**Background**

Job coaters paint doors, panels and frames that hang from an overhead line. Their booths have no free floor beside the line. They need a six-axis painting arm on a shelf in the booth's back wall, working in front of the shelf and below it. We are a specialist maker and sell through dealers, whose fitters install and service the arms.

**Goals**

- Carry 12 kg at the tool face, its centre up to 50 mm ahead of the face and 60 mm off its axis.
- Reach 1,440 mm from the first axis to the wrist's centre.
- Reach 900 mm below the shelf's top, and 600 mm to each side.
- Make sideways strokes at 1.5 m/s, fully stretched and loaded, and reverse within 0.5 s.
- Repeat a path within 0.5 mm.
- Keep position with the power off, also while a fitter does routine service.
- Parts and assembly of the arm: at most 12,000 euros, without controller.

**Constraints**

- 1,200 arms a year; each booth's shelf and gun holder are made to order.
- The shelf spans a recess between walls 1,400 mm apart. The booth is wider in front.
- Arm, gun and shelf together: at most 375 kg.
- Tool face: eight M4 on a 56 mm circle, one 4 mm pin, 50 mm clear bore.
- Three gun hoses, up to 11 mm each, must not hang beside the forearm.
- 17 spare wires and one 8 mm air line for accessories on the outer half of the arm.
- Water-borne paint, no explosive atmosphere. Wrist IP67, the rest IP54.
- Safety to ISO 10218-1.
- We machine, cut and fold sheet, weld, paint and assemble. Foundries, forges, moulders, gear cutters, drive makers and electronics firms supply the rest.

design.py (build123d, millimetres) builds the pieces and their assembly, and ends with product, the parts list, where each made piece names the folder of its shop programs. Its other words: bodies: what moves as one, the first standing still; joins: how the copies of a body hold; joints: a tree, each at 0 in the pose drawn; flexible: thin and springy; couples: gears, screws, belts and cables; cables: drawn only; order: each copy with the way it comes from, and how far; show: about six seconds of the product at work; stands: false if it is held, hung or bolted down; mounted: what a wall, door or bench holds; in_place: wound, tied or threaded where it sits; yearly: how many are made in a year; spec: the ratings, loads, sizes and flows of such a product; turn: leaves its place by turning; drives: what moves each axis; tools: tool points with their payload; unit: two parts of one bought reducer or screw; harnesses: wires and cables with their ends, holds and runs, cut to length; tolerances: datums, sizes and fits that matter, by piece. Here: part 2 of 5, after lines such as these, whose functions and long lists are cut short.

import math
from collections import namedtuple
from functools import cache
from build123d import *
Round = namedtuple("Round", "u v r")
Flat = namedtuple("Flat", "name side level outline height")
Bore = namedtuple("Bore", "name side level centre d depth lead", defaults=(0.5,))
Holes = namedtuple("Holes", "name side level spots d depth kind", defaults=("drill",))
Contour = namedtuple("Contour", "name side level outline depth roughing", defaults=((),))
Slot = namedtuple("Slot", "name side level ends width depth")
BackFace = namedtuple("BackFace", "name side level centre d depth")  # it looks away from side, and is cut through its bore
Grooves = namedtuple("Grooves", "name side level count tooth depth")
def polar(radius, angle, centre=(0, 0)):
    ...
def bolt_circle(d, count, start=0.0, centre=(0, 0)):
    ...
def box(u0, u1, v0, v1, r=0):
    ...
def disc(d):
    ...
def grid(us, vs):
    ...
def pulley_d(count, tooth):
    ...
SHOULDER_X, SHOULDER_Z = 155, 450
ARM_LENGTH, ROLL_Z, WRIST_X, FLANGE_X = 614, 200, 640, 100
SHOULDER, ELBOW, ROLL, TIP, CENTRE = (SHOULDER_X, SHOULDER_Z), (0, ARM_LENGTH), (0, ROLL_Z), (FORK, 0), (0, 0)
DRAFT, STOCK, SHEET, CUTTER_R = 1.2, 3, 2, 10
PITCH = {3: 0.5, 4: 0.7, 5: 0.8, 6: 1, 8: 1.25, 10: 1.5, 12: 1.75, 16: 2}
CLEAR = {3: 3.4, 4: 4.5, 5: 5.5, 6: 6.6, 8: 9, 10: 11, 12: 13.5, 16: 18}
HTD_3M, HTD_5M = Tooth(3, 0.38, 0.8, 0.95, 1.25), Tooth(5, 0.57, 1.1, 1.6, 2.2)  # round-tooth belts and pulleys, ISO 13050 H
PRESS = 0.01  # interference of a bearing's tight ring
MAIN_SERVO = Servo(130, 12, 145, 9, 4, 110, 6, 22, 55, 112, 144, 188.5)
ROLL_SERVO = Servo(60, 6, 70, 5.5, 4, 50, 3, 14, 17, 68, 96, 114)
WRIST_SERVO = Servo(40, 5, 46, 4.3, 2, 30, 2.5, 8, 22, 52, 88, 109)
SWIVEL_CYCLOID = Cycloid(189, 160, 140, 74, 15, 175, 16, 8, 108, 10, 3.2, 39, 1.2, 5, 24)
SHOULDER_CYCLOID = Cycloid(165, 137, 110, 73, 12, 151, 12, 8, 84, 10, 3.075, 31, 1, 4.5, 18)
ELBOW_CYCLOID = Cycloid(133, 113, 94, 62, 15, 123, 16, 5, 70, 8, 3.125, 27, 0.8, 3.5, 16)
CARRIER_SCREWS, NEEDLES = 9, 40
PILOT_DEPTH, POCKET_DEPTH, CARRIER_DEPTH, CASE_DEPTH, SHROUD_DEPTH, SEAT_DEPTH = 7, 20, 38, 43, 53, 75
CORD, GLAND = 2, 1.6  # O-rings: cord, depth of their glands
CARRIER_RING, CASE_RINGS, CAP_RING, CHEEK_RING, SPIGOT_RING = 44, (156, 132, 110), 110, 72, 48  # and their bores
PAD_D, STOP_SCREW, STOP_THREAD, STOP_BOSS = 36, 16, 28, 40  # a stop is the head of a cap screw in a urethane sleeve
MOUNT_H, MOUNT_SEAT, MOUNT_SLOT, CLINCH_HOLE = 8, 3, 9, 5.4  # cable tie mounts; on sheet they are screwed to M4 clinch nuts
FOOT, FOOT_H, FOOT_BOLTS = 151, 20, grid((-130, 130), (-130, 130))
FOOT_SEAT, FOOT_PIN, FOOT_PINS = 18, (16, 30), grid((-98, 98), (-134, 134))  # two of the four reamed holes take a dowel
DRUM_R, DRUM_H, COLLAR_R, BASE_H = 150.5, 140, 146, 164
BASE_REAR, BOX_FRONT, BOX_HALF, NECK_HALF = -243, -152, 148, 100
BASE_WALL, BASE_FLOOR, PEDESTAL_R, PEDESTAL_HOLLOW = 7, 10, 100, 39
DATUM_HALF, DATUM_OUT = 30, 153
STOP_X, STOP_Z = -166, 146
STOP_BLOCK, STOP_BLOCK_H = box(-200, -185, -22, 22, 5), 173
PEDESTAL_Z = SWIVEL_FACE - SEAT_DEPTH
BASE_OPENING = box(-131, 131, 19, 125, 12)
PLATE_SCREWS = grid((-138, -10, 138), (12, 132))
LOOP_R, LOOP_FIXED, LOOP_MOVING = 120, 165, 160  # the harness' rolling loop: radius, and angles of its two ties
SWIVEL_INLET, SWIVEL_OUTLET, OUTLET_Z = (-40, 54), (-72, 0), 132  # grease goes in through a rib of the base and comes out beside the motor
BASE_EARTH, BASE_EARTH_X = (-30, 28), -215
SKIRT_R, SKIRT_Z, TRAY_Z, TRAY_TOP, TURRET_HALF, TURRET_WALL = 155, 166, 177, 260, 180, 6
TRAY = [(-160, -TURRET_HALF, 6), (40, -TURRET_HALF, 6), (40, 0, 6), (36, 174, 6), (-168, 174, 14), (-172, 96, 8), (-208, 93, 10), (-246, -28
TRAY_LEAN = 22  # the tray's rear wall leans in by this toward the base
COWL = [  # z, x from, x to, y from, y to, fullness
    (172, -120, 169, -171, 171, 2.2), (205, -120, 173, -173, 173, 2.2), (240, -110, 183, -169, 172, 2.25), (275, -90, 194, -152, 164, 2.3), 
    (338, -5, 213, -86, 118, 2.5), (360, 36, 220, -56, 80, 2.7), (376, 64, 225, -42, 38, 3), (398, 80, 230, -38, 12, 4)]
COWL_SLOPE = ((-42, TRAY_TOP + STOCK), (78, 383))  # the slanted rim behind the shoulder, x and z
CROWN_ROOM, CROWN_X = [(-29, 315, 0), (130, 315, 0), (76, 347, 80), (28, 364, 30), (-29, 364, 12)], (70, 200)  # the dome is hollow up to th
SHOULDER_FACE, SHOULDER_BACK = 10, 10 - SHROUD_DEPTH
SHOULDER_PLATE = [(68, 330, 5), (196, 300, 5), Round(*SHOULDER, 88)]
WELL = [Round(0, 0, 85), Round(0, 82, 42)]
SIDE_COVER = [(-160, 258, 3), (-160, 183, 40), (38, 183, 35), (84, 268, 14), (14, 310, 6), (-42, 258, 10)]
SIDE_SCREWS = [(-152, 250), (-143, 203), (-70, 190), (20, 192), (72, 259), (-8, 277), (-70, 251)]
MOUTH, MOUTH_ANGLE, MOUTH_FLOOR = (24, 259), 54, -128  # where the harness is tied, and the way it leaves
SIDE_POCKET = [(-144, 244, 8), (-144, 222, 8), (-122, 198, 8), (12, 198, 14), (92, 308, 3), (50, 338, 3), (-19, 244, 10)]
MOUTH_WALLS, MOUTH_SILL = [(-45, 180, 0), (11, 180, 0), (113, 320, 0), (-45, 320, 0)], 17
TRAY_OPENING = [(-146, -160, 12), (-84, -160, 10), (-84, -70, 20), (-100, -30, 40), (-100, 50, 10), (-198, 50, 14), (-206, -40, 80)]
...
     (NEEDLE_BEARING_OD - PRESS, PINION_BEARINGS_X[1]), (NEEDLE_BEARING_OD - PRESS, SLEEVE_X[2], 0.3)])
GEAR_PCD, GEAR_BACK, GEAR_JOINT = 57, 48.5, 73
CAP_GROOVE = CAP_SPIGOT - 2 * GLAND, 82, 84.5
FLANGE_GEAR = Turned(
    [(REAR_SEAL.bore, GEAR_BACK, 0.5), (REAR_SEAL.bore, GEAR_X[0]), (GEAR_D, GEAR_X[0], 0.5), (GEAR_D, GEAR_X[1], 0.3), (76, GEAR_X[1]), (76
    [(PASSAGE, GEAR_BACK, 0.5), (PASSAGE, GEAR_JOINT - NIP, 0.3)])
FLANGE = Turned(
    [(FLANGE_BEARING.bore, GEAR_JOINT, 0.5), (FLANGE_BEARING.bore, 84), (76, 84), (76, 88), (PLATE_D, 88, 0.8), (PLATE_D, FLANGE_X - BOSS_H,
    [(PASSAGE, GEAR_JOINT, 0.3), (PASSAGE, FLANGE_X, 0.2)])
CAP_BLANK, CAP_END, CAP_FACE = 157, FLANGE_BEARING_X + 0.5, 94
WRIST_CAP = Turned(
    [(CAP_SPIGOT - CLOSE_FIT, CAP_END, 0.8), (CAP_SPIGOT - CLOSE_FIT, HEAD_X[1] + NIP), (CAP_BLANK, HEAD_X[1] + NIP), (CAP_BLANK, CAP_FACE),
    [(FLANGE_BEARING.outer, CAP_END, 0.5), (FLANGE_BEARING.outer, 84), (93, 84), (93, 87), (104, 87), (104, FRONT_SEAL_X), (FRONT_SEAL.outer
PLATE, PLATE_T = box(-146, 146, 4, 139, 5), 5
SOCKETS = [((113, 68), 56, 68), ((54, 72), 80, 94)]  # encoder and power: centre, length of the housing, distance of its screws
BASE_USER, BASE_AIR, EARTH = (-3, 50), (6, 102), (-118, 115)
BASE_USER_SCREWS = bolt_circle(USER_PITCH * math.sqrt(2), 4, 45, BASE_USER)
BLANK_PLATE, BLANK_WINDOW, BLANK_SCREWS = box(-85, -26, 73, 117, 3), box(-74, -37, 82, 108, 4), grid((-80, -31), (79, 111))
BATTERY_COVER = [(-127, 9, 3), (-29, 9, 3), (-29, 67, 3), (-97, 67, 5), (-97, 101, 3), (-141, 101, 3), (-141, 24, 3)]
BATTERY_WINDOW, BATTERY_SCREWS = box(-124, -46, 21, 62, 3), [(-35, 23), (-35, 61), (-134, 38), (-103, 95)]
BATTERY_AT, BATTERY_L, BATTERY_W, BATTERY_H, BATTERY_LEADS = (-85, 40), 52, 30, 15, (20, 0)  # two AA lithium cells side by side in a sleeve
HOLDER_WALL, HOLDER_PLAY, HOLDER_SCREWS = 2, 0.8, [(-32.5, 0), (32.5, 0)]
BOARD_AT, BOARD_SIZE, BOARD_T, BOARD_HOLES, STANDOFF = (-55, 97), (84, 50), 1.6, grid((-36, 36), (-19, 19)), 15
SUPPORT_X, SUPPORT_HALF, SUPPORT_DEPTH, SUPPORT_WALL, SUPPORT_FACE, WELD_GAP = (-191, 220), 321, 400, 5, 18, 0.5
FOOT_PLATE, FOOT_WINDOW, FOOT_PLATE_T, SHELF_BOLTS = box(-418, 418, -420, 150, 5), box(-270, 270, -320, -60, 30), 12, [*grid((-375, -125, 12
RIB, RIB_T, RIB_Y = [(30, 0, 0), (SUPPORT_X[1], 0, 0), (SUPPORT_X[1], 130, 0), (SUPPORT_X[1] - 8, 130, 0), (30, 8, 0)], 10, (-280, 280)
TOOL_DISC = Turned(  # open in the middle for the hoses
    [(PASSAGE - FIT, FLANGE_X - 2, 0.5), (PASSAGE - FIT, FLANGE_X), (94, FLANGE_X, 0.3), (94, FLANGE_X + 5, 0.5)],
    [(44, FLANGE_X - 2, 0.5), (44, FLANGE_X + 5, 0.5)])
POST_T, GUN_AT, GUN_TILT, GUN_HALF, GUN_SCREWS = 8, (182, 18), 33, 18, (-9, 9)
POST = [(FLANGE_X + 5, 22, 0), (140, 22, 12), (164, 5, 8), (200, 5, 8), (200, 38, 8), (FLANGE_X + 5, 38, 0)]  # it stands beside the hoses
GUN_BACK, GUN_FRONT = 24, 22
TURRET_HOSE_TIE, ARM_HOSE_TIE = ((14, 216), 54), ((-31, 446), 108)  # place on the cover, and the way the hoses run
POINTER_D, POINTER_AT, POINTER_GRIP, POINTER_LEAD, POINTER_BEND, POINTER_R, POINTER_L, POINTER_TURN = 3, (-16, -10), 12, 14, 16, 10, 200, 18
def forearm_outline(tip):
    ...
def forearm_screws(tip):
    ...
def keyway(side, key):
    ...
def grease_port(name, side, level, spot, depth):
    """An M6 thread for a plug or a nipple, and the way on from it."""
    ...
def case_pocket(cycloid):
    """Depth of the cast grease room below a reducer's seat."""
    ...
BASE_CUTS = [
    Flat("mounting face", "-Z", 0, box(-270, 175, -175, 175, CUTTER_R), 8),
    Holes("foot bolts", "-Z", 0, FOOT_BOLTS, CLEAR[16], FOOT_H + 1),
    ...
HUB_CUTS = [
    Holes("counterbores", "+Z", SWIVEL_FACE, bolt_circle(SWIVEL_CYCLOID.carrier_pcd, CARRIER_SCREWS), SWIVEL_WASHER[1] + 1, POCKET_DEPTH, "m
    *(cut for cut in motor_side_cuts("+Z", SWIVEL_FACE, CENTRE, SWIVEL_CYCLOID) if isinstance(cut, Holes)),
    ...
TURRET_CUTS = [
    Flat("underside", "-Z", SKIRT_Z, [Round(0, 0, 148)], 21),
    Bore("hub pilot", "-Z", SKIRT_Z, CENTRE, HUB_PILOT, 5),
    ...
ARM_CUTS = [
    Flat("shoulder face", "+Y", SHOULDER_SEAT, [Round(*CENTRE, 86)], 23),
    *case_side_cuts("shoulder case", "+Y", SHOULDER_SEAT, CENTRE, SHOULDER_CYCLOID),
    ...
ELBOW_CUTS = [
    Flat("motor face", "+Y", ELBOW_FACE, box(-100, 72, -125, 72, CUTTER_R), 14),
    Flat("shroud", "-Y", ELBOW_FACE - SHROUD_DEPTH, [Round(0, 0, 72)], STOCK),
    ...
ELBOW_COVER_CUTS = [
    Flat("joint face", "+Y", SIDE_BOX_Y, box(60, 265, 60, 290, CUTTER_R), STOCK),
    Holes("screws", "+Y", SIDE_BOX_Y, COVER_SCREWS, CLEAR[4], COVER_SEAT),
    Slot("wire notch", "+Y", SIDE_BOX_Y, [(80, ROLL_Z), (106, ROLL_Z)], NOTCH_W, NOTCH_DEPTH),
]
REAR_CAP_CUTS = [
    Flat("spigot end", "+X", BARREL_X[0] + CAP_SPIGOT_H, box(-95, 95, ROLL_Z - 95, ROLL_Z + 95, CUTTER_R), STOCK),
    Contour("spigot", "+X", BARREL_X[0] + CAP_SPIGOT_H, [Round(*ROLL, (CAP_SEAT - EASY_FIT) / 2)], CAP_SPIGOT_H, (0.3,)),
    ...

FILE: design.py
FOREARM_CUTS = [
    Flat("root face", "-X", 0, [Round(0, 0, 82)], 10),
    Bore("reducer pilot", "-X", 0, CENTRE, ROLL_PILOT, 8),
    Bore("wire room", "-X", 8, CENTRE, 90, WIRE_ROOM_X - 8, 0),
    Bore("passage", "-X", WIRE_ROOM_X, CENTRE, TUBE_BUSH.outer, TUNNEL_X + 1 - WIRE_ROOM_X),
    Holes("wire hole", "-X", WIRE_ROOM_X, [(0, WRIST_WIRE_Z)], WRIST_WIRE_HOLE, 27, "mill"),
    Holes("reducer screws", "-X", 0, bolt_circle(ROLL_OUTPUT_PCD, 12, 15), 4, 9.5, "tap"),
    Flat("left face", "+Y", LEFT_FACE, box(-20, 450, -75, 120, CUTTER_R), 10),
    Holes("left screws", "+Y", LEFT_FACE, forearm_screws(LEFT_TIP), 4, 7, "tap"),
    Flat("turn motor seat", "+Y", MOTOR_WEBS[1], WEB_SEATS[1], WEB_STOCK),
    Holes("turn mount", "+Y", MOTOR_WEBS[1], [(TURN_MOTOR[0] - x, WRIST_MOTOR_Z) for x in MOUNT_SCREWS], 4, 10, "tap"),
    Bore("trunnion seat", "+Y", PRONG_FLOOR + 6, TIP, TRUNNION_FLANGE + 2, STOCK, 0),
    Bore("trunnion hole", "+Y", PRONG_FLOOR + 3, TIP, TRUNNION_D - 0.5, PRONG_FLOOR - PRONG_IN + 4, 0.75),
    Holes("trunnion screws", "+Y", PRONG_FLOOR + 3, bolt_circle(TRUNNION_PCD, 4, 45, TIP), 3, PRONG_FLOOR - PRONG_IN + 5, "tap"),
    Flat("right face", "-Y", RIGHT_FACE, box(-20, 450, -75, 120, CUTTER_R), 10),
    Holes("right screws", "-Y", RIGHT_FACE, forearm_screws(RIGHT_TIP), 4, 7, "tap"),
    Flat("bend motor seat", "-Y", MOTOR_WEBS[0], WEB_SEATS[0], WEB_STOCK),
    Holes("bend mount", "-Y", MOTOR_WEBS[0], [(BEND_MOTOR[0] + x, WRIST_MOTOR_Z) for x in MOUNT_SCREWS], 4, 10, "tap"),
    Bore("housing seat", "-Y", -PRONG_FLOOR, TIP, BEND_BOSS_D - 2, PRONG_FLOOR - PRONG_IN - 1, 0),
    Bore("housing bore", "-Y", -PRONG_IN - 1, TIP, BEND_SPIGOT, PRONG_IN + BEND_BOSS_Y + 4),
    BackFace("spline face", "-Y", BEND_BOSS_Y, TIP, BEND_BOSS_D + 4, 4),  # square to both bores of axis 5, which are finished with it
    Holes("trunnion bore", "-Y", PRONG_IN, [TIP], TRUNNION_D, PRONG_FLOOR - PRONG_IN + 4, "bore"),
    Holes("spline screws", "-Y", -PRONG_IN - 1, bolt_circle(BEND_PCD, 8, 0, TIP), CLEAR[3], PRONG_IN + BEND_BOSS_Y + 1),
    *(Holes("clip threads", side, z, PRONG_PADS, 5, 10, "tap") for side, z in zip(("-Z", "+Z"), PRONG_PAD_Z)),
]
WRIST_CUTS = [
    Flat("front face", "+X", HEAD_X[1], box(-80, 80, -80, 80, CUTTER_R), 10),
    Bore("cap seat", "+X", HEAD_X[1], CENTRE, CAP_SPIGOT, HEAD_X[1] - FLANGE_BEARING_X),
    Bore("gear room", "+X", FLANGE_BEARING_X, CENTRE, 90, FLANGE_BEARING_X - GEAR_X[0] + 2, 0),
    Slot("pinion room", "+X", FLANGE_BEARING_X, grid((46,), (-8, 8)), 20, FLANGE_BEARING_X - SLEEVE_X[1]),
    Bore("seal seat", "+X", GEAR_X[0] - 2, CENTRE, REAR_SEAL.outer, GEAR_X[0] - 2 - REAR_SEAL_X),
    Bore("rear hole", "+X", REAR_SEAL_X, CENTRE, REAR_SEAL.bore + 3, REAR_SEAL_X - HEAD_X[0] + 1, 0),
    Holes("sleeve bore", "+X", SLEEVE_X[1], [SLEEVE_AT], SLEEVE_D + 0.02, 42, "ream"),
    Holes("sleeve screws", "+X", SLEEVE_X[1], SLEEVE_SCREWS, 3, 8, "tap"),
    Holes("bevel grease way", "+X", SLEEVE_X[1], [BEVEL_WAY], 6, 44),
    Holes("cap screws", "+X", HEAD_X[1], HEAD_SCREWS, 4, 9, "tap"),
    Flat("right cheek", "-Y", RIGHT_CHEEK, [Round(0, 0, RIGHT_TIP + 1)], 10),
    Bore("reducer seat", "-Y", RIGHT_CHEEK, CENTRE, BEND_RING_D, BEND_SEAT - RIGHT_CHEEK),
    Bore("O-ring seat", "-Y", BEND_SEAT, CENTRE, CHEEK_RING + 2 * CORD, GLAND, 0),
    Bore("reducer room", "-Y", BEND_SEAT + GLAND, CENTRE, BEND_SPLINE_D, 7 - GLAND, 0),
    Holes("ring screws", "-Y", BEND_SEAT, bolt_circle(BEND_RING_PCD, 12, 15), 3, 7, "tap"),
    Flat("left cheek", "+Y", LEFT_CHEEK, box(-65, 105, -75, 75, CUTTER_R), 6),
    Bore("bearing seat", "+Y", LEFT_CHEEK, CENTRE, CHEEK_BEARING.outer - PRESS, LEFT_CHEEK - TURN_BEARINGS_Y[0]),
    Bore("bevel room", "+Y", TURN_BEARINGS_Y[0], CENTRE, 46, TURN_BEARINGS_Y[0] - CHEEK_IN - 5, 0),
    *grease_port("turn inlet", "+Z", HEAD_HALF, WRIST_GREASE, 28),
    *grease_port("turn outlet", "+Z", LEFT_CHEEK_R + 0.5, (0, 44), 26),
    *grease_port("bend inlet", "+Z", RIGHT_CHEEK_R + 0.5, BEND_INLET, 18),
]
FLANGE_CUTS = [
    Holes("tool threads", "+Z", FLANGE_X, bolt_circle(TOOL_PCD, 8, 22.5), 4, TOOL_THREAD, "tap"),
    Holes("pin hole", "+Z", FLANGE_X, [polar(TOOL_PCD / 2, 90)], 4, TOOL_PIN, "ream"),
    Holes("gear screws", "-Z", GEAR_JOINT, bolt_circle(GEAR_PCD, 8), 3, 7, "tap"),
]
FLANGE_GEAR_CUTS = [Holes("screws", "-Z", GEAR_BACK, bolt_circle(GEAR_PCD, 8), CLEAR[3], GEAR_JOINT - GEAR_BACK)]
WRIST_CAP_CUTS = [Holes("counterbores", "+Z", CAP_FACE, HEAD_SCREWS, 8, 3, "mill"), Holes("screws", "+Z", CAP_FACE - 3, HEAD_SCREWS, CLEAR[4], 3)]
ROLL_PULLEY_CUTS = [Holes("screws", "+Z", ROLL_INPUT_X, bolt_circle(ROLL_INPUT_PCD, 6), CLEAR[3], 4), Grooves("belt grooves", "-Z", ROLL_PULLEY_X[0], ROLL_TEETH[1], HTD_5M, ROLL_PULLEY_X[1] + 2.8 - ROLL_PULLEY_X[0])]
TURN_PULLEY_CUTS = [Grooves("belt grooves", "+Z", TURN_PULLEY_Y[1], TURN_TEETH, HTD_3M, TURN_PULLEY_Y[1] - TURN_PULLEY_Y[0])]
BEND_HOUSING_CUTS = [Holes("screws", "+Z", 70, bolt_circle(BEND_PCD, 8), CLEAR[3], 3), *grease_port("bend outlet", "+Z", 70, BEND_OUTLET, 15)]
TRUNNION_CUTS = [Holes("counterbores", "+Z", 79, bolt_circle(TRUNNION_PCD, 4, 45), 6, 2, "mill"), Holes("screws", "+Z", 77, bolt_circle(TRUNNION_PCD, 4, 45), CLEAR[3], 3)]
BEND_SHAFT_CUTS = [
    Flat("generator flat", "+X", 4 - FLAT, box(-20, 20, 28, 53, CUTTER_R), 1),
    keyway("+X", BEND_KEY),
    Holes("end screw", "-Z", 44.2, [CENTRE], 3, 8, "tap"),
    Holes("pulley screw", "+Z", 78, [CENTRE], 3, 8, "tap"),
]
INPUT_SHAFT_CUTS = [
    Holes("shank bore", "-Z", 62, [CENTRE], SHANK_D, SHANK_L + 0.5, "ream"),
    Holes("end screw", "+Z", 86.8, [CENTRE], 4, 8, "tap"),
    Holes("shank screw", "+X", 8.5, [(0, SHANK_SCREW_Y)], 3, 7, "tap"),
]
PINION_SHAFT_CUTS = [Flat("gear flat", "+X", 4 - FLAT, box(-20, 20, -8, 18, CUTTER_R), 1), keyway("-X", BEVEL_KEY)]
SLEEVE_CUTS = [
    Contour("ears", "+Z", SLEEVE_X[2], [corner for ends in SLEEVE_SLOTS for corner in (Round(0, 0, 9), *(Round(*spot, 3.2) for spot in ends))], 2, (0.3,)),
    *(Slot("slot", "+Z", SLEEVE_X[2], ends, CLEAR[3], 2) for ends in SLEEVE_SLOTS),
]
TOOL_DISC_CUTS = [Holes("screws", "+Z", FLANGE_X + 5, bolt_circle(TOOL_PCD, 8, 22.5), CLEAR[4], 5), Holes("pin hole", "+Z", FLANGE_X + 5, [polar(TOOL_PCD / 2, 90)], 4.03, 5, "ream")]
ROLL_BRACKET_CUTS = [
    Holes("pilot", "+Z", 0, [CENTRE], ROLL_SERVO.pilot + 0.3, ROLL_BRACKET_T),
    Holes("foot screws", "-X", ROLL_BRACKET_FOOT, [(z - ROLL_Z, x - ROLL_MOTOR_X) for x, z in ROLL_BRACKET_SCREWS], CLEAR[5], ROLL_BRACKET_T),
    Holes("motor screws", "-Z", -ROLL_BRACKET_T, bolt_circle(ROLL_SERVO.pcd, 4, 45), 5, ROLL_BRACKET_T + 2, "tap"),
]
GUIDE_CUTS = [Holes("screws", "+Z", TRAY_TOP + GUIDE_FOOT, GUIDE_SCREWS, CLEAR[5], GUIDE_FOOT)]

# ---- Tapped holes of bought units
CARRIER_THREADS = {size: Holes("threads", "+Z", -CARRIER_DEPTH, bolt_circle(size.carrier_pcd, CARRIER_SCREWS), size.carrier_screw, 18) for size in (SWIVEL_CYCLOID, SHOULDER_CYCLOID, ELBOW_CYCLOID)}
SHAFT_THREADS = {size.shaft: Holes("centre thread", "-Z", -size.shaft_l, [CENTRE], d, depth) for size, d, depth in ((MAIN_SERVO, 6, 16), (ROLL_SERVO, 5, 10), (WRIST_SERVO, 3, 8))}
ROLL_HOUSING_THREADS = Holes("threads", "-Z", BULKHEAD_X[1], bolt_circle(ROLL_HOUSING_PCD, 12, 15), 4, 10)
ROLL_INPUT_THREADS = Holes("threads", "-Z", ROLL_INPUT_X, bolt_circle(ROLL_INPUT_PCD, 6), 3, 8)
SPLINE_THREADS = Holes("threads", "+Z", -BEND_BOSS_Y, bolt_circle(BEND_PCD, 8), 3, 9)
BEVEL_THREAD = Holes("set screw", "+X", 8, [(0, BEVEL_SCREW_X)], 3, 4.5)
GUN_THREADS = Holes("threads", "+Y", GUN_HALF, [(0, z) for z in GUN_SCREWS], 6, 12)
POINTER_THREAD = Holes("clamp", "-Y", -GUN_HALF, [(POINTER_AT[0], GUN_FRONT - POINTER_GRIP / 2)], 3, GUN_HALF + POINTER_AT[1])

# ---- Flat pieces: side, level, thickness, outline, windows, holes as (spots, diameter), threads as (spots, size)
Plate = namedtuple("Plate", "side level thickness outline windows holes threads", defaults=([], [], []))
SOCKET_SCREWS = [(y, z + s * pitch / 2) for (y, z), _, pitch in SOCKETS for s in (-1, 1)]
STANDOFFS = [(BOARD_AT[0] + u, BOARD_AT[1] + v) for u, v in BOARD_HOLES]
GUN_HOLES = [polar(s, GUN_TILT, GUN_AT) for s in GUN_SCREWS]
INSIDE_HOOD = box(SUPPORT_X[0] + SUPPORT_WALL, SUPPORT_X[1], SUPPORT_WALL + WELD_GAP - SUPPORT_HALF, SUPPORT_HALF - SUPPORT_WALL - WELD_GAP, SUPPORT_WALL + 1)
PLATES = {
    "connector": Plate("-X", BASE_REAR, PLATE_T, PLATE, [BLANK_WINDOW, BATTERY_WINDOW, *(box(y - 13, y + 13, z - long / 2 + 2, z + long / 2 - 2, 2) for (y, z), long, _ in SOCKETS)],
                       [(PLATE_SCREWS, CLEAR[5]), (STANDOFFS, 3.6), ([BASE_USER], USER_HOLE), ([BASE_AIR], AIR_HOLE)], [(SOCKET_SCREWS + BASE_USER_SCREWS, 3), (BLANK_SCREWS + BATTERY_SCREWS, 4), ([EARTH], 5)]),
    "blank": Plate("-X", BASE_REAR - PLATE_T, SHEET, BLANK_PLATE, [], [(BLANK_SCREWS, CLEAR[4])]),
    "battery": Plate("-X", BASE_REAR - PLATE_T, SHEET, BATTERY_COVER, [], [(BATTERY_SCREWS, CLEAR[4]), ([(BATTERY_AT[0] + u, BATTERY_AT[1] + v) for u, v in HOLDER_SCREWS], CLEAR[3])]),
    "tray": Plate("+Z", TRAY_TOP, SHEET, TRAY_COVER, [], [(TRAY_SCREWS, CLEAR[5])]),
    "side": Plate("-Y", -TURRET_HALF, SHEET, SIDE_COVER, [], [(SIDE_SCREWS, CLEAR[5]), (TURRET_HOSE_TIE[:1], CLINCH_HOLE)]),
    "left": Plate("+Y", TURRET_HALF - 4, SHEET, LEFT_COVER, [], [(LEFT_SCREWS, CLEAR[5])]),
    "arm": Plate("-Y", ARM_OUTSIDE, SHEET, ARM_COVER, [], [(ARM_COVER_SCREWS, CLEAR[5]), (ARM_HOSE_TIE[:1], CLINCH_HOLE)]),
    "neck": Plate("+Y", NECK_Y[1], SHEET, NECK_PLATE, [], [(NECK_SCREWS, CLEAR[4]), ([NECK_GROMMET], GROMMET_HOLE)]),
    "mount": Plate("-Z", 0, MOUNT_T, box(MOUNT_SCREWS[0] - 11, MOUNT_SCREWS[1] + 11, -22, 22, CUTTER_R), [[Round(x - TAKE_UP, 0, 2.25), Round(x + TAKE_UP, 0, 2.25)] for x in MOUNT_SCREWS], [([CENTRE], WRIST_SERVO.pilot + 0.3)], [(bolt_circle(WRIST_SERVO.pcd, 2, 45), 4)]),
    "shim": Plate("-Y", SIDE_BOX_FLOOR, ROLL_SHIM, box(132, 196, -8, 8, 2), [], [([(x, 0) for x, _ in ROLL_BRACKET_SCREWS[::2]], CLEAR[5])]),
    "seal": Plate("+Z", -NOTCH_SEAL_T / 2, NOTCH_SEAL_T, box(0, NOTCH_DEPTH + 3.5, -9.5, 9.5, 1.5), [], [([(NOTCH_WIRE, 0)], WRIST_BUNDLE)]),  # seals and collars are slit to their hole
    "snout collar": Plate("+X", SNOUT_COLLAR, COLLAR_T, [(-27, 0, 1.5), (27, 0, 1.5), (25.5, 56, 25), (-25.5, 56, 25)], [], [([(0, MOUNT_H + WRAP_R)], 2 * WRAP_R)]),
    "mouth collar": Plate("+X", MOUTH_COLLAR, COLLAR_T, box(-27.5, 27.5, 0, TURRET_HALF + MOUTH_FLOOR + 1.5, 1.5), [], [([(0, MOUNT_H + WRAP_R)], 2 * WRAP_R)]),
    "tube flange": Plate("+X", CAP_X + CAP_WALL, TUBE_FLANGE_T, CAP_OVAL, [], [([ROLL], GUIDE_TUBE_D + 0.2)], [(TUBE_SCREWS, 4)]),
    "liner guide": Plate("+X", BARREL_X[0] + CAP_SPIGOT_H, LINER_GUIDE_T, [Round(*ROLL, CAP_SEAT / 2 - 0.1)], [], [([ROLL], LINER_D + 0.4)]),
    "post": Plate("-Y", GUN_HALF + POST_T, POST_T, POST, [], [(GUN_HOLES, CLEAR[6])]),
    "face": Plate("-Z", 0, SUPPORT_FACE, INSIDE_HOOD, [], [(FOOT_PINS, FOOT_PIN[0])], [(FOOT_BOLTS, 16)]),
    "back": Plate("+Z", -SUPPORT_DEPTH, SUPPORT_WALL, INSIDE_HOOD, [box(-80, 120, -200, 200, 40)]),
    "foot": Plate("+X", SUPPORT_X[1], FOOT_PLATE_T, FOOT_PLATE, [FOOT_WINDOW], [(SHELF_BOLTS, CLEAR[16])]),
    "shelf": Plate("-X", SUPPORT_X[1] + 2 * FOOT_PLATE_T, FOOT_PLATE_T, FOOT_PLATE, [FOOT_WINDOW], [], [(SHELF_BOLTS, 16)]),
    "rib": Plate("+Y", -RIB_T / 2, RIB_T, RIB),
}


# ---- Sketch and feature helpers
Arc = namedtuple("Arc", "centre r start end")


def plane(side, level):
    """The sketch plane of a side."""
    return {"X": Plane.YZ.offset(level), "Y": Plane.XZ.offset(-level), "Z": Plane.XY.offset(level)}[side[-1]]


def way(side):
    return Vector(*(float(a == side[1]) for a in "XYZ")) * (1 if side[0] == "+" else -1)


def seat(side, level, spot=CENTRE, turn=0):
    """A place on a face, with z looking out of it."""
    flat = plane(side, level)
    return Location(Plane(flat.from_local_coords(spot), flat.x_dir, way(side))) * Rot(0, 0, turn)


def arcs(outline, inset=0.0, least=0.0):
    """The outline as arcs between straight lines, set in by inset; hollow arcs have a negative radius."""
    points = [complex(u, v) for u, v, _ in outline]
    if len(outline) == 1:
        r = outline[0].r - inset
        return [Arc(points[0], r, points[0] + r, points[0] + r)]
    radii = [c.r if isinstance(c, Round) else 0 for c in outline]
    normals = []
    for a, b, ra, rb in zip(points, points[1:] + points[:1], radii, radii[1:] + radii[:1]):
        slant = (ra - rb) / abs(b - a)
        normals.append((b - a) / abs(b - a) * complex(slant, -math.sqrt(1 - slant * slant)))
    out = []
    for corner, point, before, after in zip(outline, points, normals[-1:] + normals, normals):
        hand = 1 if isinstance(corner, Round) or (after / before).imag > 0 else -1
        r = hand * max(corner[2] - hand * inset, min(least, corner.r) if isinstance(corner, Round) else least) if corner[2] else 0
        centre = point if isinstance(corner, Round) else point - (r + inset) * (before + after) / (1 + (after / before).real)
        out.append(Arc(centre, r, centre + r * before, centre + r * after))
    return out


def sketch(outline, side="Z", level=0.0, inset=0.0):
    """The face inside an outline, on a side's plane."""
    rounds, edges = arcs(outline, inset, least=1.5), []
    if len(rounds) == 1:
        edges.append(Edge.make_circle(rounds[0].r, Plane((*outline[0][:2], 0))))
    else:
        for arc, following in zip(rounds, rounds[1:] + rounds[:1]):
            if arc.r:
                middle = arc.centre - 1j * arc.r * (arc.end - arc.start) / abs(arc.end - arc.start)
                edges.append(Edge.make_three_point_arc(*((p.real, p.imag) for p in (arc.start, middle, arc.end))))
            edges.append(Edge.make_line(*((p.real, p.imag) for p in (arc.end, following.start))))
    return plane(side, level) * Face(Wire(edges))


def prism(outline, side, start, end, draft=0.0, edge=0.0, inset=0.0):
    """An outline drawn out from start to end, narrowing by draft, its far edge rounded."""
    along = way(("+" if end > start else "-") + side[-1])
    face, height = sketch(outline, side, start, inset), abs(end - start)
    if draft:
        far = sketch(outline, side, end, inset + height * math.tan(math.radians(draft)))
        solid = Solid.make_loft([face.outer_wire(), far.outer_wire()], ruled=True)
    else:
        solid = Solid.extrude(face, along * height)
    if edge:
        solid = solid.fillet(edge, solid.faces().sort_by(Axis((0, 0, 0), along))[-1].edges())
    return solid


def pad(*sizes, **more):
    add(prism(*sizes, **more))


def pocket(*sizes, **more):
    add(prism(*sizes, **more), mode=Mode.SUBTRACT, clean=False)


def turned(profile):
    """A profile of (diameter, z) or (diameter, z, chamfer), turned about z."""
    return Solid.revolve(Face(Wire.make_polygon([(d / 2, 0, z) for d, z in chamfered(profile)])), 360, Axis.Z)


def chamfered(profile):
    out = []
    for before, (d, z, *size), after in zip(profile[-1:] + profile, profile, profile[1:] + profile[:1]):
        for other in (before, after) if size and size[0] else ():
            step = complex((other[0] - d) / 2, other[1] - z)
            step *= size[0] / abs(step)
            out.append((d + 2 * step.real, z + step.imag))
        if not (size and size[0]):
            out.append((d, z))
    return out


def groove(count, tooth):
    """A pulley's groove on +x, with its round bottom and the rounded tips beside it."""
    rim, half, mouth, tip = pulley_d(count, tooth) / 2, 0.47 * tooth.pitch, 1.05 * tooth.r, tooth.pitch / 10
    return [(rim + 2, -half, 0), (rim + 2, half, 0), (rim, half, 0), (rim, mouth, tip), Round(rim - tooth.depth + tooth.r, 0, tooth.r), (rim, -mouth, tip), (rim, -half, 0)]


def machine(cuts):
    """Takes faces, bores and holes off the part that is being built."""
    holes = []
    for cut in cuts:
        if isinstance(cut, Flat):
            pocket(cut.outline, cut.side, cut.level, cut.level + (cut.height + 0.5) * (1 if cut.side[0] == "+" else -1))
            continue
        if isinstance(cut, Contour):
            floor = cut.level - sum(way(cut.side)) * cut.depth
            add(prism(cut.outline, cut.side, cut.level, floor, inset=-2 * CUTTER_R) - prism(cut.outline, cut.side, cut.level, floor), mode=Mode.SUBTRACT)
            continue
        if isinstance(cut, Slot):
            out = sum(way(cut.side))
            pocket([Round(*spot, cut.width / 2) for spot in cut.ends], cut.side, cut.level - out * cut.depth, cut.level + out)
            continue
        if isinstance(cut, Grooves):
            one = prism(groove(cut.count, cut.tooth), cut.side, cut.level, cut.level - sum(way(cut.side)) * cut.depth)
            holes += [Rot(0, 0, 360 * k / cut.count) * one for k in range(cut.count)]
            continue
        d, depth = cut.d, cut.depth
        if isinstance(cut, BackFace):
            spots, profile = [cut.centre], [(0, 0), (0, -depth), (d, -depth), (d, 0)]
        elif isinstance(cut, Bore):
            spots, mouth = [cut.centre], [(d, -cut.lead), (d + 2 * cut.lead, 0)] if cut.lead else [(d, 0)]
            profile = [(0, 0), (0, -depth), (d, -depth), *mouth]
        elif cut.kind == "tap":
            spots, core, drilled = cut.spots, d - PITCH[d], depth + 2.5 * PITCH[d]
            profile = [(0, 0), (0, -drilled - 0.18 * core), (core, -drilled), (core, -depth), (d, -depth), (d, 0)]
        else:
            spots, profile = cut.spots, [(0, 0), (0, -depth), (d, -depth), (d, 0)]
        holes += [seat(cut.side, cut.level, spot) * turned(profile) for spot in spots]
    if holes:
        add(holes, mode=Mode.SUBTRACT, clean=False)


def named(cuts, name):
    return next(cut for cut in cuts if cut.name == name)


# ---- Castings: each is a body, less its cores, less what is machined
@cache
def base_body():
    rear = BASE_REAR - STOCK - 2
    with BuildPart() as body:
        pad(box(-FOOT - 8, FOOT, -FOOT, FOOT, 16), "Z", -STOCK, FOOT_H, DRAFT, 2)
        pad([Round(0, 0, DRUM_R)], "Z", -STOCK, DRUM_H, 1)
        pad([Round(0, 0, COLLAR_R)], "Z", DRUM_H, STOP_BLOCK_H, 1)  # cast as high as the stop, to lie level on the table
        pad([(rear, -BOX_HALF, 6), (BOX_FRONT, -BOX_HALF, 12), (BOX_FRONT, -NECK_HALF, 8), (-80, -NECK_HALF, 9), (-80, NECK_HALF, 9), (BOX_FRONT, NECK_HALF, 8), (BOX_FRONT, BOX_HALF, 12), (rear, BOX_HALF, 6)], "Z", -STOCK, DRUM_H + 1, 1, 3)
        pad(box(-DATUM_HALF, DATUM_HALF, -DATUM_OUT, DATUM_OUT, 2), "Z", -STOCK, FOOT_H + 1, DRAFT)
        pad(box(0, DATUM_OUT, -DATUM_HALF, DATUM_HALF, 2), "Z", -STOCK, FOOT_H + 1, DRAFT)
        pad([Round(STOP_X, 0, PAD_D / 2 + 5)], "Z", DRUM_H, STOP_Z, 3)
        pad(STOP_BLOCK, "Z", DRUM_H, STOP_BLOCK_H, 2, 2)
    return body.part


@cache
def base_cores():
    ceiling, side = DRUM_H + 1 - BASE_WALL, BOX_HALF - BASE_WALL - 2
    with BuildPart() as room:  # cable ring, connector box and reducer pocket
        pad([Round(0, 0, DRUM_R - BASE_WALL)], "Z", BASE_FLOOR, BASE_H + 36, 1.4)
        pad(box(BASE_REAR + 12, BOX_FRONT - BASE_WALL - 1, -side, side, 8), "Z", BASE_FLOOR, ceiling)
        pad(box(BOX_FRONT - 20, -60, BASE_WALL + 1 - NECK_HALF, NECK_HALF - BASE_WALL - 1), "Z", BASE_FLOOR, ceiling)
        pad(BASE_OPENING, "X", BASE_REAR - 30, BASE_REAR + 20)
        pocket([Round(0, 0, PEDESTAL_R)], "Z", 0, PEDESTAL_Z + STOCK, 2)
        pocket(box(SWIVEL_INLET[0] - 9, SWIVEL_INLET[0] + 9, 0, SWIVEL_INLET[1] + 9, 6), "Y", -DRUM_R, -60)
        pocket(box(BASE_EARTH[0] - 10, BASE_EARTH[0] + 10, 0, BASE_EARTH[1] + 10, 6), "X", BASE_EARTH_X - 2, BASE_EARTH_X + 16)
        pocket([Round(STOP_X, 0, STOP_SCREW)], "Z", ceiling, STOP_Z - STOP_BOSS, 3, 4)
        pad([Round(0, 0, SWIVEL_CYCLOID.body / 2 - STOCK)], "Z", PEDESTAL_Z + 10, PEDESTAL_Z - case_pocket(SWIVEL_CYCLOID), 2, 4)
    return [room.part, prism([Round(0, 0, PEDESTAL_R - 9)], "Z", -25, PEDESTAL_HOLLOW, 2, 10)]


def make_base():
    with BuildPart() as base:
        add(base_body())
        add(base_cores(), mode=Mode.SUBTRACT)
        machine(BASE_CUTS)
    return base.part


def cowl(rows, wall=0.0):
    """The turret's dome, lofted through full ovals that are widest on the centre plane."""
    sections = []
    for z, x0, x1, y0, y1, full in rows:
        points = []
        for k in range(24):
            c, s = polar(1, 180 + 15 * k)
            size = (abs(c) ** full + abs(s) ** full) ** (-1 / full)
            points.append(((x0 + x1) / 2 + ((x1 - x0) / 2 - wall) * size * c, ((y1 if s > 0 else -y0) - wall) * size * s, z))
        sections.append(Wire([Edge.make_spline([Vector(p) for p in points], periodic=True, parameters=list(range(25)))]))
    return Solid.make_loft(sections)


def tray(z0, z1, wall=0.0):
    """The turret's cable tray between two heights."""
    def at(z):
        lean = TRAY_LEAN * (TRAY_TOP - z) / (TRAY_TOP - TRAY_Z)
        return sketch([(x + lean * (x < -200), y, r) for x, y, r in TRAY], "Z", z, wall).outer_wire()

    return Solid.make_loft([at(z0), at(z1)], ruled=True)

@cache
def turret_body():
    rise = 200 * math.tan(math.radians(DRAFT))
    (x0, z0), (x1, z1) = COWL_SLOPE
    with BuildPart() as dome:
        add(cowl(COWL))
        slope = [sketch([(-200, z0 - 2, 0), (x0 - 2, z0 - 2, 0), (x1, z1, 0), (x1, 420, 0), (-200, 420, 0)], "Y", y, rise * (y == 0)).outer_wire() for y in (-200, 0, 200)]
        add(Solid.make_loft(slope, ruled=True), mode=Mode.SUBTRACT)
    with BuildPart() as body:
        add(tray(TRAY_Z - 5, TRAY_TOP + 12))
        pocket([(-200, TRAY_TOP + 2, 0), (0, TRAY_TOP + 2 + rise, 0), (200, TRAY_TOP + 2, 0), (200, 300, 0), (-200, 300, 0)], "X", -260, 100)
        add(dome.part)
        pad(SIDE_COVER, "Y", -90, -TURRET_HALF - STOCK, DRAFT, inset=-1.5)
        pad(LEFT_COVER, "Y", 160, TURRET_HALF - 4 + STOCK, DRAFT)
        pocket([(-200, 150, 0), (200, 150, 0), (200, TRAY_Z + rise - 1, 0), (0, TRAY_Z - 1, 0), (-200, TRAY_Z + rise - 1, 0)], "X", -260, 260)
        add(turned([(0, SKIRT_Z - STOCK), (2 * SKIRT_R - 22, SKIRT_Z - STOCK), (2 * SKIRT_R - 16, SKIRT_Z + 0.5), (2 * SKIRT_R - 4, SKIRT_Z + 2), (2 * SKIRT_R + 2, TRAY_Z + 6), (0, TRAY_Z + 6)]))
        pad(DOG, "Z", TRAY_Z + 8, STOP_Z + DOG_GAP, 2)
        pad(SHOULDER_PLATE, "Y", 0, SHOULDER_FACE + STOCK, DRAFT)
        pad(SHOULDER_PLATE, "Y", 0, SHOULDER_BACK - STOCK, DRAFT)
        pad(box(SHOULDER_X - 10, SHOULDER_X + 10, SHOULDER_Z + 70, SHOULDER_Z + 112, 5), "Y", 0, SHOULDER_BACK + 3, DRAFT, 2)  # zero mark
    return body.part


@cache
def turret_cores():
    floor = TRAY_FLOOR
    with BuildPart() as room:
        add(cowl([(z - 4 * (z > 290), *rest) for z, *rest in COWL[:8]], TURRET_WALL + 1))
        under_roof = prism([(-200, floor, 0), (260, floor, 0), (260, 322, 0), (32, 322, 0), (-40, TRAY_TOP - 10, 0), (-200, TRAY_TOP - 10, 0)], "Y", -200, 200)
        add(under_roof + prism(CROWN_ROOM, "X", *CROWN_X), mode=Mode.INTERSECT)
        add(tray(floor, TRAY_TOP - 8, TURRET_WALL + 1.5))
        pocket(WELL, "Z", 150, 400, inset=-TURRET_WALL)
        pocket([Round(0, 0, HUB_D / 2)], "Z", 150, floor + 6)
        pocket(MOUTH_WALLS, "Y", -200, MOUTH_FLOOR + 10)
        pad([(-60, floor, 0), (2, floor, 6), (20, floor + 25, 0), (-60, floor + 25, 0)], "Y", MOUTH_FLOOR, MOUTH_SILL - TURRET_HALF)
        for x, z in SHOULDER_PADS:  # each boss runs on into the wall beside it
            pocket([Round(x, z, STOP_SCREW), Round(x + math.copysign(20, x - SHOULDER_X), z, STOP_SCREW)], "Y", SHOULDER_BACK, SHOULDER_BACK + STOP_BOSS, edge=4)
        for x, y in LIFTING_HOLES:
            pocket([Round(x, y, 13)], "Z", TRAY_TOP, TRAY_TOP - LIFTING_BOSS, 3)
        pad(TRAY_OPENING, "Z", TRAY_TOP - 20, TRAY_TOP + 30)
        pad(SIDE_POCKET, "Y", MOUTH_FLOOR, -TURRET_HALF - 25)
        pad(LEFT_WINDOW, "Y", 150, TURRET_HALF + 25)
        pad([Round(*polar(LOOP_R + 5, angle), 17) for angle in (178, 194, 210)], "Z", SKIRT_Z - 25, floor + 10)
        pad(box(74, 118, floor + 10, TRAY_TOP - 30, 8), "X", -100, 0)
        pad([Round(0, 0, HUB_PILOT / 2 - STOCK)], "Z", SKIRT_Z - 25, floor + 12)
        pad(WELL, "Z", floor + 8, 345)
        add(prism(WELL, "Z", 345, 420) & prism([(-100, 345, 0), (86, 345, 0), (66.5, 372, 0), (66.5, 420, 0), (-100, 420, 0)], "Y", -150, 150))
    return [room.part]


def make_turret():
    with BuildPart() as turret:
        add(turret_body())
        add(turret_cores(), mode=Mode.SUBTRACT)
        machine(TURRET_CUTS)
    return turret.part


def arm_loft(rows, wall=0.0):
    """The lower arm's beam: rounded sections, drafted both ways from the plane of its two axes."""
    lean, (rear, front) = math.tan(math.radians(DRAFT)), ARM_EDGES
    sections = []
    for z, x0, x1, y0, y1 in rows:
        outline = [(x0, y0 - lean * x0, rear), (0, y0, 0), (x1, y0 + lean * x1, front), (x1, y1 - lean * x1, front), (0, y1, 0), (x0, y1 + lean * x0, rear)]
        if wall:  # an even wall; the corner beside the cover stays full, to feed its face
            x0, x1, y0, y1, r0, r1 = x0 + wall, x1 - wall, y0 + wall + 4.5, y1 - wall - 1, rear - wall + 1, front - wall + 1
            outline = [(x0, y0, r0), (x1, y0, r0), (x1, y1, r1), (x0, y1, r0)]
        sections.append(sketch(outline, "Z", z).outer_wire())
    return Solid.make_loft(sections)


@cache
def lower_arm_body():
    with BuildPart() as body:
        add(arm_loft(ARM_ROWS))
        for centre, r, face, outside, crown in ARM_HUBS:
            high = face + STOCK - outside
            with BuildPart(mode=Mode.PRIVATE) as hub:
                revolve(sketch([(0, 0, 0), (r - 9, 0, 0), (r, STOCK + 2, 0), (r, high, 9), (crown + 4, high + 1, 6), (crown - 2, high + 4, 6), (0, high + 6, 0)], "Y"), Axis.Z)
            add(seat("-Y", face + STOCK, centre, -90) * hub.part)
        for outline, length in ARM_LUGS:
            pad(outline, "X", 0, -length, DRAFT, 3)
    return body.part


@cache
def lower_arm_cores():
    with BuildPart() as hollow:  # a cell on each side of the channel, joined under its floor
        add(arm_loft(ARM_ROWS[3:-3], ARM_WALL))
        pocket(CHANNEL, "Y", -60, ARM_OUTSIDE, inset=-CHANNEL_WALL)
        add(arm_loft(ARM_ROWS[3:-3], ARM_WALL) & prism(box(-90, -10, *CORE_WEB), "Y", -60, ARM_FLOOR + CHANNEL_WALL))
    with BuildPart() as room:  # the harness' channel
        pad(CHANNEL, "Y", -60, ARM_OUTSIDE - 30)
        pocket([(-119, 40, 0), (-40, 40, 0), (-40, 580, 0), (-138, 580, 0), (-122, 505, 60), (ARM_FLOOR, 450, 60), (ARM_FLOOR, 182, 60), (-121, 110, 60)], "X", -120, 60)
        pocket(box(ARM_EARTH[0] - 20, ARM_EARTH[0] + 9, ARM_EARTH[1] - 9, ARM_EARTH[1] + 9, 6), "Y", ARM_FLOOR, ARM_FLOOR - 4)
        for spot in CORE_HOLES:
            pad([Round(*spot, 12)], "Y", ARM_FLOOR - 1, ARM_FLOOR + CHANNEL_WALL + 1)
        add(hollow.part)
    pockets = [prism([Round(*centre, size.body / 2 - STOCK)], "Y", face + 40, face - case_pocket(size), 1, 4) for (centre, _, face, _, _), size in zip(ARM_HUBS, (SHOULDER_CYCLOID, ELBOW_CYCLOID))]
    return [room.part, *pockets]


def make_lower_arm():
    with BuildPart() as arm:
        add(lower_arm_body())
        add(lower_arm_cores(), mode=Mode.SUBTRACT)
        machine(ARM_CUTS)
    return arm.part


@cache
def elbow_housing_body():
    rear, front = BARREL_X[0] - STOCK, BARREL_X[1] + STOCK
    with BuildPart() as body:
        pad(NECK, "Y", 0, NECK_Y[0], DRAFT, 2)
        pad([NECK[0], *((x, z, 20) for x, z, _ in NECK[1:-1])], "Y", 0, NECK_Y[1], DRAFT, NECK_EDGE)
        add(seat("+X", 0, ROLL) * turned([(0, rear), (2 * BARREL_R, rear), (2 * BARREL_R, front), (0, front)]))
        pad(SIDE_BOX, "Y", 0, SIDE_BOX_Y - STOCK, 1, inset=-2.5)
        pad([*ELBOW_COVER[1:3], (148, 111, 3), (95, 135, 3)], "Y", SIDE_BOX_Y + 8, SIDE_BOX_Y - STOCK, DRAFT)
        pad([Round(0, 0, ELBOW_CYCLOID.flange / 2)], "Y", NECK_Y[0] + 5, ELBOW_FACE - SHROUD_DEPTH - STOCK, 3)
        for x, z in ELBOW_PADS:
            pad([Round(x, z, PAD_D / 2 + 2)], "Y", 0, NECK_Y[0], DRAFT)
        pad(box(-10, 10, -112, -70, 5), "Y", 0, NECK_Y[0] + 1, DRAFT, 2)  # zero mark
        pad(TOP_PAD, "Z", ROLL_Z + 35, TOP_PAD_Z + 2, 2, inset=-1.5)
    return body.part


@cache
def elbow_housing_cores():
    with BuildPart() as room:
        pad(NECK_ROOM, "Y", NECK_Y[0] + ELBOW_WALL, NECK_Y[1] - ELBOW_WALL)
        pad([(x + 2, z, 10) if x == BARREL_X[0] else (x, z, r) for x, z, r in SIDE_BOX], "Y", SIDE_BOX_Y + 8, -20, inset=ELBOW_WALL - 2)
        add(seat("+X", 0, ROLL) * turned([(0, 60), (BARREL_BORE + 20, 60), (BARREL_BORE + 20, 98), (BARREL_BORE + 9.5, 104), (BARREL_BORE + 9.5, 212), (2 * BARREL_R + 2, 218), (2 * BARREL_R + 2, 280), (0, 280)]), mode=Mode.SUBTRACT)
        pocket(box(80, 260, ROLL_Z - 50, ROLL_Z + 80), "Y", SIDE_BOX_FLOOR - 2, 0)
        pad(SIDE_OPENING, "Y", SIDE_BOX_Y + 10, SIDE_BOX_Y - 28)
        pad(box(98, 124, ROLL_Z - 46, ROLL_Z + 46, 5), "Y", SIDE_BOX_FLOOR - 5, -10)
        pad(NECK_WINDOW, "Y", 0, NECK_Y[1] + 25)
        waist, mouth = BULKHEAD_BORE - 2 * STOCK, MOUTH_BORE - 2 * STOCK
        add(seat("+X", 0, ROLL) * turned([(0, 60), (BARREL_BORE, 60), (BARREL_BORE, BULKHEAD_X[0] - 2, 1), (waist, BULKHEAD_X[0] - 2), (waist, BULKHEAD_X[1] + 6), (mouth, BULKHEAD_X[1] + 6), (mouth, 295), (0, 295)]))
    return [room.part, prism(MOTOR_RECESS, "Y", ELBOW_FACE + STOCK, NECK_Y[1] + 20)]


def make_elbow_housing():
    with BuildPart() as housing:
        add(elbow_housing_body())
        add(elbow_housing_cores(), mode=Mode.SUBTRACT)
        machine(ELBOW_CUTS)
    return housing.part


def snout(wall, start):
    """The elbow cover's hood over the harness, which sinks into the dome."""
    sections = []
    for along, r, y in ((start, SNOUT_R, SNOUT_Y), (22, SNOUT_R, SNOUT_Y - 1), (48, SNOUT_R - 1, SNOUT_Y + 1), (85, SNOUT_R - 4, SNOUT_Y + 12)):
        foot = SIDE_BOX_Y + (10 if wall else 2)
        half = r - wall + ((foot - SNOUT_Y) * math.tan(math.radians(SHUT_OFF)) if wall else 1)
        arch = sketch([(-half, -foot, 0), (half, -foot, 0), Round(0, -y, r - wall)]).outer_wire()
        (x, z), (dx, dz) = polar(along, SNOUT_ANGLE, SNOUT), polar(1, SNOUT_ANGLE)
        sections.append(Plane((x, 0, z), (-dz, 0, dx), (dx, 0, dz)) * arch)
    return Solid.make_loft(sections)


def notches(outline, screws, floor, top):
    """Recesses for the heads of a cover's screws, open toward its nearest edge."""
    rim = sketch(outline).outer_wire()
    for u, v in screws:
        out = (rim.closest_points(Vertex(u, v, 0))[0] - Vector(u, v)).normalized() * 12
        pocket([Round(u, v, 4.8), Round(u + out.X, v + out.Y, 6)], "Y", floor, top, -2)


@cache
def elbow_cover_body():
    with BuildPart() as room:
        pad(DOME, "Y", SIDE_BOX_Y + 3, DOME_Y + COVER_WALL, DOME_LEAN, DOME_EDGE - COVER_WALL, inset=COVER_WALL - 1)
        for x, z in COVER_SCREWS:
            pocket([Round(x, z, 8)], "Y", SIDE_BOX_Y + 3, DOME_Y, -2)
    with BuildPart() as body:
        pad(ELBOW_COVER, "Y", SIDE_BOX_Y + 2, SIDE_BOX_Y - COVER_LIP, 3, 1)
        pad(DOME, "Y", SIDE_BOX_Y - 1, DOME_Y, DOME_LEAN, DOME_EDGE)
        add(snout(0, 1))
        add(room.part, mode=Mode.SUBTRACT)
        notches(ELBOW_COVER, COVER_SCREWS, SIDE_BOX_Y - COVER_SEAT, DOME_Y)
        add(snout(COVER_WALL, -6), mode=Mode.SUBTRACT)
    return body.part


def make_elbow_cover():
    with BuildPart() as cover:
        add(elbow_cover_body())
        machine(ELBOW_COVER_CUTS)
    return cover.part


def tube_core():
    return prism([Round(*ROLL, GUIDE_TUBE_D / 2 - 2)], "X", CAP_X + CAP_WALL + 1, GUIDE_TUBE_X[0] - 1, 2)


@cache
def rear_cap_body():
    parting = BARREL_X[0] + CAP_SPIGOT_H + 1.5
    with BuildPart() as body:
        pad([Round(*ROLL, BARREL_R)], "X", parting, BARREL_X[0] - 6, 2, 2)
        pad([Round(*ROLL, CAP_R + 6)], "X", BARREL_X[0] - 2, CAP_X, 12, 5)
        pad(CAP_OVAL, "X", CAP_X + 1, GUIDE_TUBE_X[0], 5, 1)
        pad(CAP_BOSS, "X", parting, DUCT_X - 2, 1.5, 4)
        pocket([Round(*ROLL, CAP_R - 1)], "X", parting, CAP_X + CAP_WALL, 4, 3)
        pocket(CAP_BOSS, "X", parting, DUCT_X + 2, 1.5, 2, inset=4.5)
        add(tube_core(), mode=Mode.SUBTRACT)
        for angle in range(45, 360, 90):
            pocket([Round(*polar(CAP_PCD / 2, angle, ROLL), 4.8), Round(*polar(CAP_PCD / 2 + 12, angle, ROLL), 6)], "X", BARREL_X[0] - COVER_SEAT, CAP_X, -2)
    return body.part


def make_rear_cap():
    with BuildPart() as cap:
        add(rear_cap_body())
        machine(REAR_CAP_CUTS)
    return cap.part


@cache
def forearm_body():
    with BuildPart() as body:
        pad(forearm_outline(RIGHT_TIP), "Y", 0, RIGHT_FACE - STOCK, 1)
        pad(forearm_outline(LEFT_TIP), "Y", 0, LEFT_FACE + STOCK, 1)
        for side in (-80, 80):
            add(prism([Round(0, 0, BARREL_R - 0.5)], "X", -STOCK - 1, 80) & prism(GUSSET, "Y", 0, side, 1))
        for x, y in PRONG_PADS:  # the core of the fork's gap parts them
            pad(box(x - PRONG_PAD_R - 1, x + PRONG_PAD_R + 1, *PRONG_PAD_Z, 3), "Y", 0, y + math.copysign(PRONG_PAD_R, y), 1, 1.5, inset=-1)
    return body.part


def belt_room(tip, start, end, wall, boss):
    """The hollow of a prong or its cover, round the bosses of the cover's screws."""
    with BuildPart() as room:
        pad(forearm_outline(tip), "Y", start, end, 2, inset=wall)
        for x, z in forearm_screws(tip):
            pocket([Round(x, z, boss)], "Y", end, start, 2)
    return room.part


@cache
def forearm_cores():
    with BuildPart() as gap:
        pad(FORK_GAP, "Z", -100, 130)
        pad(TUNNEL, "X", TUNNEL_X, 230)
        pocket([Round(*TIP, BEND_BOSS_D / 2 + 3)], "Y", -PRONG_IN, BEND_BOSS_Y + 2, 15)
        pad([Round(*TIP, BEND_SPIGOT / 2 - STOCK)], "Y", 0, -PRONG_FLOOR)
        add(seat("+X", 0) * turned([(0, -30), (84, -30), (84, WIRE_ROOM_X - STOCK), (PASSAGE, WIRE_ROOM_X - STOCK), (PASSAGE, TUNNEL_X + 1), (0, TUNNEL_X + 1)]))
    with BuildPart() as room:  # motor room and belt rooms
        pad(MOTOR_ROOM, "Y", MOTOR_WEBS[0] + 8, MOTOR_WEBS[1] - 8)
        for tip, face, web, windows in ((RIGHT_TIP, RIGHT_FACE, MOTOR_WEBS[0], ((35, 96), (110, 145))), (LEFT_TIP, LEFT_FACE, MOTOR_WEBS[1], ((30, 70), (85, 146)))):
            out = math.copysign(1, face)
            add(belt_room(tip, face + out * 8, out * PRONG_FLOOR, 6, 7))
            add(belt_room(tip, face, web + out * WEB_STOCK, 6.5, 7.5) & prism(WEB_POCKET, "Y", face, web))
            for x0, x1 in windows:
                pad(box(x0, x1, 40, 84, 4), "Y", 0, web + out * (WEB_STOCK + 1))
        pocket([Round(*TIP, TRUNNION_FLANGE / 2 + 0.5)], "Y", PRONG_FLOOR, PRONG_FLOOR + 6, 3)
    return [gap.part, room.part]


def make_forearm():
    with BuildPart() as forearm:
        add(forearm_body())
        add(forearm_cores(), mode=Mode.SUBTRACT)
        machine(FOREARM_CUTS)
    return forearm.part


@cache
def forearm_cover_body(tip, face, outside):
    out = math.copysign(1, face)
    with BuildPart() as body:
        pad([c if isinstance(c, Round) else (*c[:2], max(c[2], 12)) for c in forearm_outline(tip)], "Y", face - out * 1.5, outside, 3, 6, inset=1.3)
        add(belt_room(tip, face - out * 1.5, outside - out * 3, 6, 8), mode=Mode.SUBTRACT)
        notches(forearm_outline(tip), forearm_screws(tip), face + out * COVER_SEAT, outside + out)
    return body.part


def forearm_cover_cuts(tip, face):
    inner = "+Y" if face < 0 else "-Y"
    return [Flat("joint face", inner, face, box(-20, 450, -75, 120, CUTTER_R), STOCK), Holes("screws", inner, face, forearm_screws(tip), CLEAR[4], COVER_SEAT)]


def forearm_cover(tip, face, outside):
    with BuildPart() as cover:
        add(forearm_cover_body(tip, face, outside))
        machine(forearm_cover_cuts(tip, face))
    return cover.part


def make_right_forearm_cover():
    return forearm_cover(RIGHT_TIP, RIGHT_FACE, RIGHT_OUT)


def make_left_forearm_cover():
    return forearm_cover(LEFT_TIP, LEFT_FACE, LEFT_OUT)


def head_outline():
    """The wrist's head seen from the tool: four flats, and an ear for each screw of the cap."""
    corners = []
    for k in range(4):
        for u, v, r in ((HEAD_HALF, -21, 12), (HEAD_HALF, 21, 12), (55, 40, 8), (57, 57, 7), (40, 55, 8)):
            p = complex(u, v) * 1j**k
            corners.append((p.real, p.imag, r))
    return corners


@cache
def wrist_body_body():
    with BuildPart() as body:
        pad(head_outline(), "X", HEAD_X[0], HEAD_X[1] + STOCK)
        add(seat("+X", 0) * turned([(0, HEAD_X[0]), (112, HEAD_X[0]), (134, 56), (136, 66), (160, 70), (160, 100), (0, 100)]), mode=Mode.INTERSECT)
        pad([Round(0, 0, RIGHT_CHEEK_R + 1), (60, -48, 6), (60, 48, 6)], "Y", 0, RIGHT_CHEEK - 2, DRAFT)
        pad([Round(0, 0, LEFT_CHEEK_R + 1), (66, -24, 6), (66, 24, 6)], "Y", 0, LEFT_CHEEK + 2, DRAFT, 4)
    return body.part


@cache
def wrist_body_cores():
    with BuildPart() as room:
        pad(box(-80, HEAD_X[0], -CHEEK_IN, CHEEK_IN, 10), "Z", -80, 80)
        add(seat("+X", 0) * turned([(0, 20), (PASSAGE - 1, 20), (PASSAGE + 10, HEAD_X[0]), (PASSAGE + 10, GEAR_X[0] + 1), (72, GEAR_X[0] + 1), (72, FLANGE_BEARING_X + STOCK), (CAP_SPIGOT - 6, FLANGE_BEARING_X + STOCK), (CAP_SPIGOT - 6, 115), (0, 115)]))
    return [room.part, prism([Round(0, 0, BEND_RING_D / 2 - 2)], "Y", RIGHT_CHEEK - 25, BEND_SEAT - 2, 2, 3), prism([Round(0, 0, 21)], "Y", LEFT_CHEEK + 25, CHEEK_IN + 8, 2, 3)]


def make_wrist_body():
    with BuildPart() as wrist:
        add(wrist_body_body())
        add(wrist_body_cores(), mode=Mode.SUBTRACT)
        machine(WRIST_CUTS)
    return wrist.part


# ---- Turned and toothed pieces
def section_of(piece):
    """The closed profile of a turned piece."""
    return piece.outside + (piece.inside[::-1] or [(0, piece.outside[-1][1]), (0, piece.outside[0][1])])


def teeth(module, count, shift, start, end, backlash=0.0):
    """An involute wheel, 20 degrees, with a tooth on +x; its tips stand a little proud, to be trimmed by the blank."""
    pitch, angle = module * count / 2, math.radians(20)
    base, tip, root = pitch * math.cos(angle), pitch + module * (1.05 + shift), pitch - module * (1.25 - shift)
    half = (math.pi / 2 + 2 * shift * math.tan(angle) - backlash / module) / count + math.tan(angle) - angle
    flank = []
    for r in (root, (root + 1.2 * tip) / 2.2, tip):
        roll = math.acos(min(base / r, 1))
        flank.append((r, math.degrees(half - math.tan(roll) + roll)))
    edges = []
    for k in range(count):
        rising, falling = ([(*polar(r, 360 * k / count + s * a), start) for r, a in flank[::-s]] for s in (-1, 1))
        following = (*polar(root, 360 * (k + 1) / count - flank[0][1]), start)
        edges += [Edge.make_three_point_arc(*rising), Edge.make_line(rising[-1], falling[0]), Edge.make_three_point_arc(*falling), Edge.make_line(falling[-1], following)]
    return Solid.extrude(Face(Wire(edges)), (0, 0, end - start))


def turned_piece(piece, cuts=()):
    with BuildPart() as part:
        add(turned(section_of(piece)))
        machine(cuts)
    return part.part


def make_swivel_hub():
    return turned_piece(HUB, HUB_CUTS)


def make_liner_ring():
    return turned_piece(LINER_RING)


def ring_groove(size, mouth):
    d, start, end = size
    add(turned([(d, start), (mouth, start), (mouth, end), (d, end)]), mode=Mode.SUBTRACT)


def make_bend_housing():
    with BuildPart() as housing:
        add(turned(section_of(BEND_HOUSING)))
        ring_groove(SPIGOT_GROOVE, BEND_SPIGOT)
        machine(BEND_HOUSING_CUTS)
    return housing.part


def make_bend_shaft():
    return turned_piece(BEND_SHAFT, BEND_SHAFT_CUTS)


def make_pinion_sleeve():
    with BuildPart() as sleeve:
        add(turned(section_of(SLEEVE)))
        add(prism(disc(2 * SLEEVE_D), "Z", *SLEEVE_X[:2]) - prism([Round(*SLEEVE_CENTRE, SLEEVE_D / 2)], "Z", *SLEEVE_X[:2]), mode=Mode.SUBTRACT)
        machine(SLEEVE_CUTS)
    return sleeve.part


def make_flange():
    return turned_piece(FLANGE, FLANGE_CUTS)


def make_tool_disc():
    return turned_piece(TOOL_DISC, TOOL_DISC_CUTS)


def make_trunnion():
    d, start, end = CIRCLIP_GROOVE
    with BuildPart() as trunnion:
        add(turned(section_of(TRUNNION)))
        pocket(disc(d), "Z", start, end)
        machine(TRUNNION_CUTS)
    return trunnion.part


def make_input_shaft():
    return turned_piece(INPUT_SHAFT, [KEYWAY, *INPUT_SHAFT_CUTS])


def make_wrist_cap():
    with BuildPart() as cap:
        add(turned(section_of(WRIST_CAP)))
        ring_groove(CAP_GROOVE, CAP_SPIGOT)
        add(prism(head_outline(), "Z", 0, FLANGE_X), mode=Mode.INTERSECT)
        machine(WRIST_CAP_CUTS)
    return cap.part


def make_roll_pulley():
    return turned_piece(ROLL_PULLEY, ROLL_PULLEY_CUTS)


def make_turn_pulley():
    with BuildPart() as pulley:
        add(turned(section_of(TURN_PULLEY)))
        machine(TURN_PULLEY_CUTS)
        pocket(box(0, PULLEY_KEY.shaft / 2 + PULLEY_KEY.in_hub, -PULLEY_KEY.width / 2, PULLEY_KEY.width / 2), "Z", 70, 95)
    return pulley.part


def make_pinion_shaft():
    with BuildPart() as shaft:
        add(turned(section_of(PINION_SHAFT)))
        add(teeth(MODULE, PINION_TEETH, SHIFT, 0, FLANGE_X, BACKLASH), mode=Mode.INTERSECT)
        machine(PINION_SHAFT_CUTS)
    return shaft.part

def make_flange_gear():
    with BuildPart() as gear:
        add(turned(section_of(FLANGE_GEAR)))
        add(teeth(MODULE, GEAR_TEETH, -SHIFT, 0, FLANGE_X, BACKLASH), mode=Mode.INTERSECT)
        machine(FLANGE_GEAR_CUTS)
    return gear.part


# ---- Sheet, tube and wire
def plate_face(plate, level, side=None):
    """A flat piece's outline with its windows and holes."""
    side = side or plate.side
    inner = [*plate.windows, *([Round(*spot, d / 2)] for spots, d in plate.holes for spot in spots)]
    return Face(sketch(plate.outline, side, level).outer_wire(), [sketch(outline, side, level).outer_wire() for outline in inner])


def flat_piece(name, edge=0.0):
    plate = PLATES[name]
    top = plate.level + sum(way(plate.side)) * plate.thickness
    with BuildPart() as part:
        extrude(plate_face(plate, plate.level), plate.thickness, way(plate.side))
        if edge:
            rims = [wire for face in part.faces().filter_by(plane(plate.side, 0)) for wire in face.wires() if len(wire.edges()) > 1]
            chamfer([side for wire in rims for side in wire.edges()], edge)
        machine([Holes("threads", plate.side, top, spots, size, plate.thickness, "tap") for spots, size in plate.threads])
    return part.part
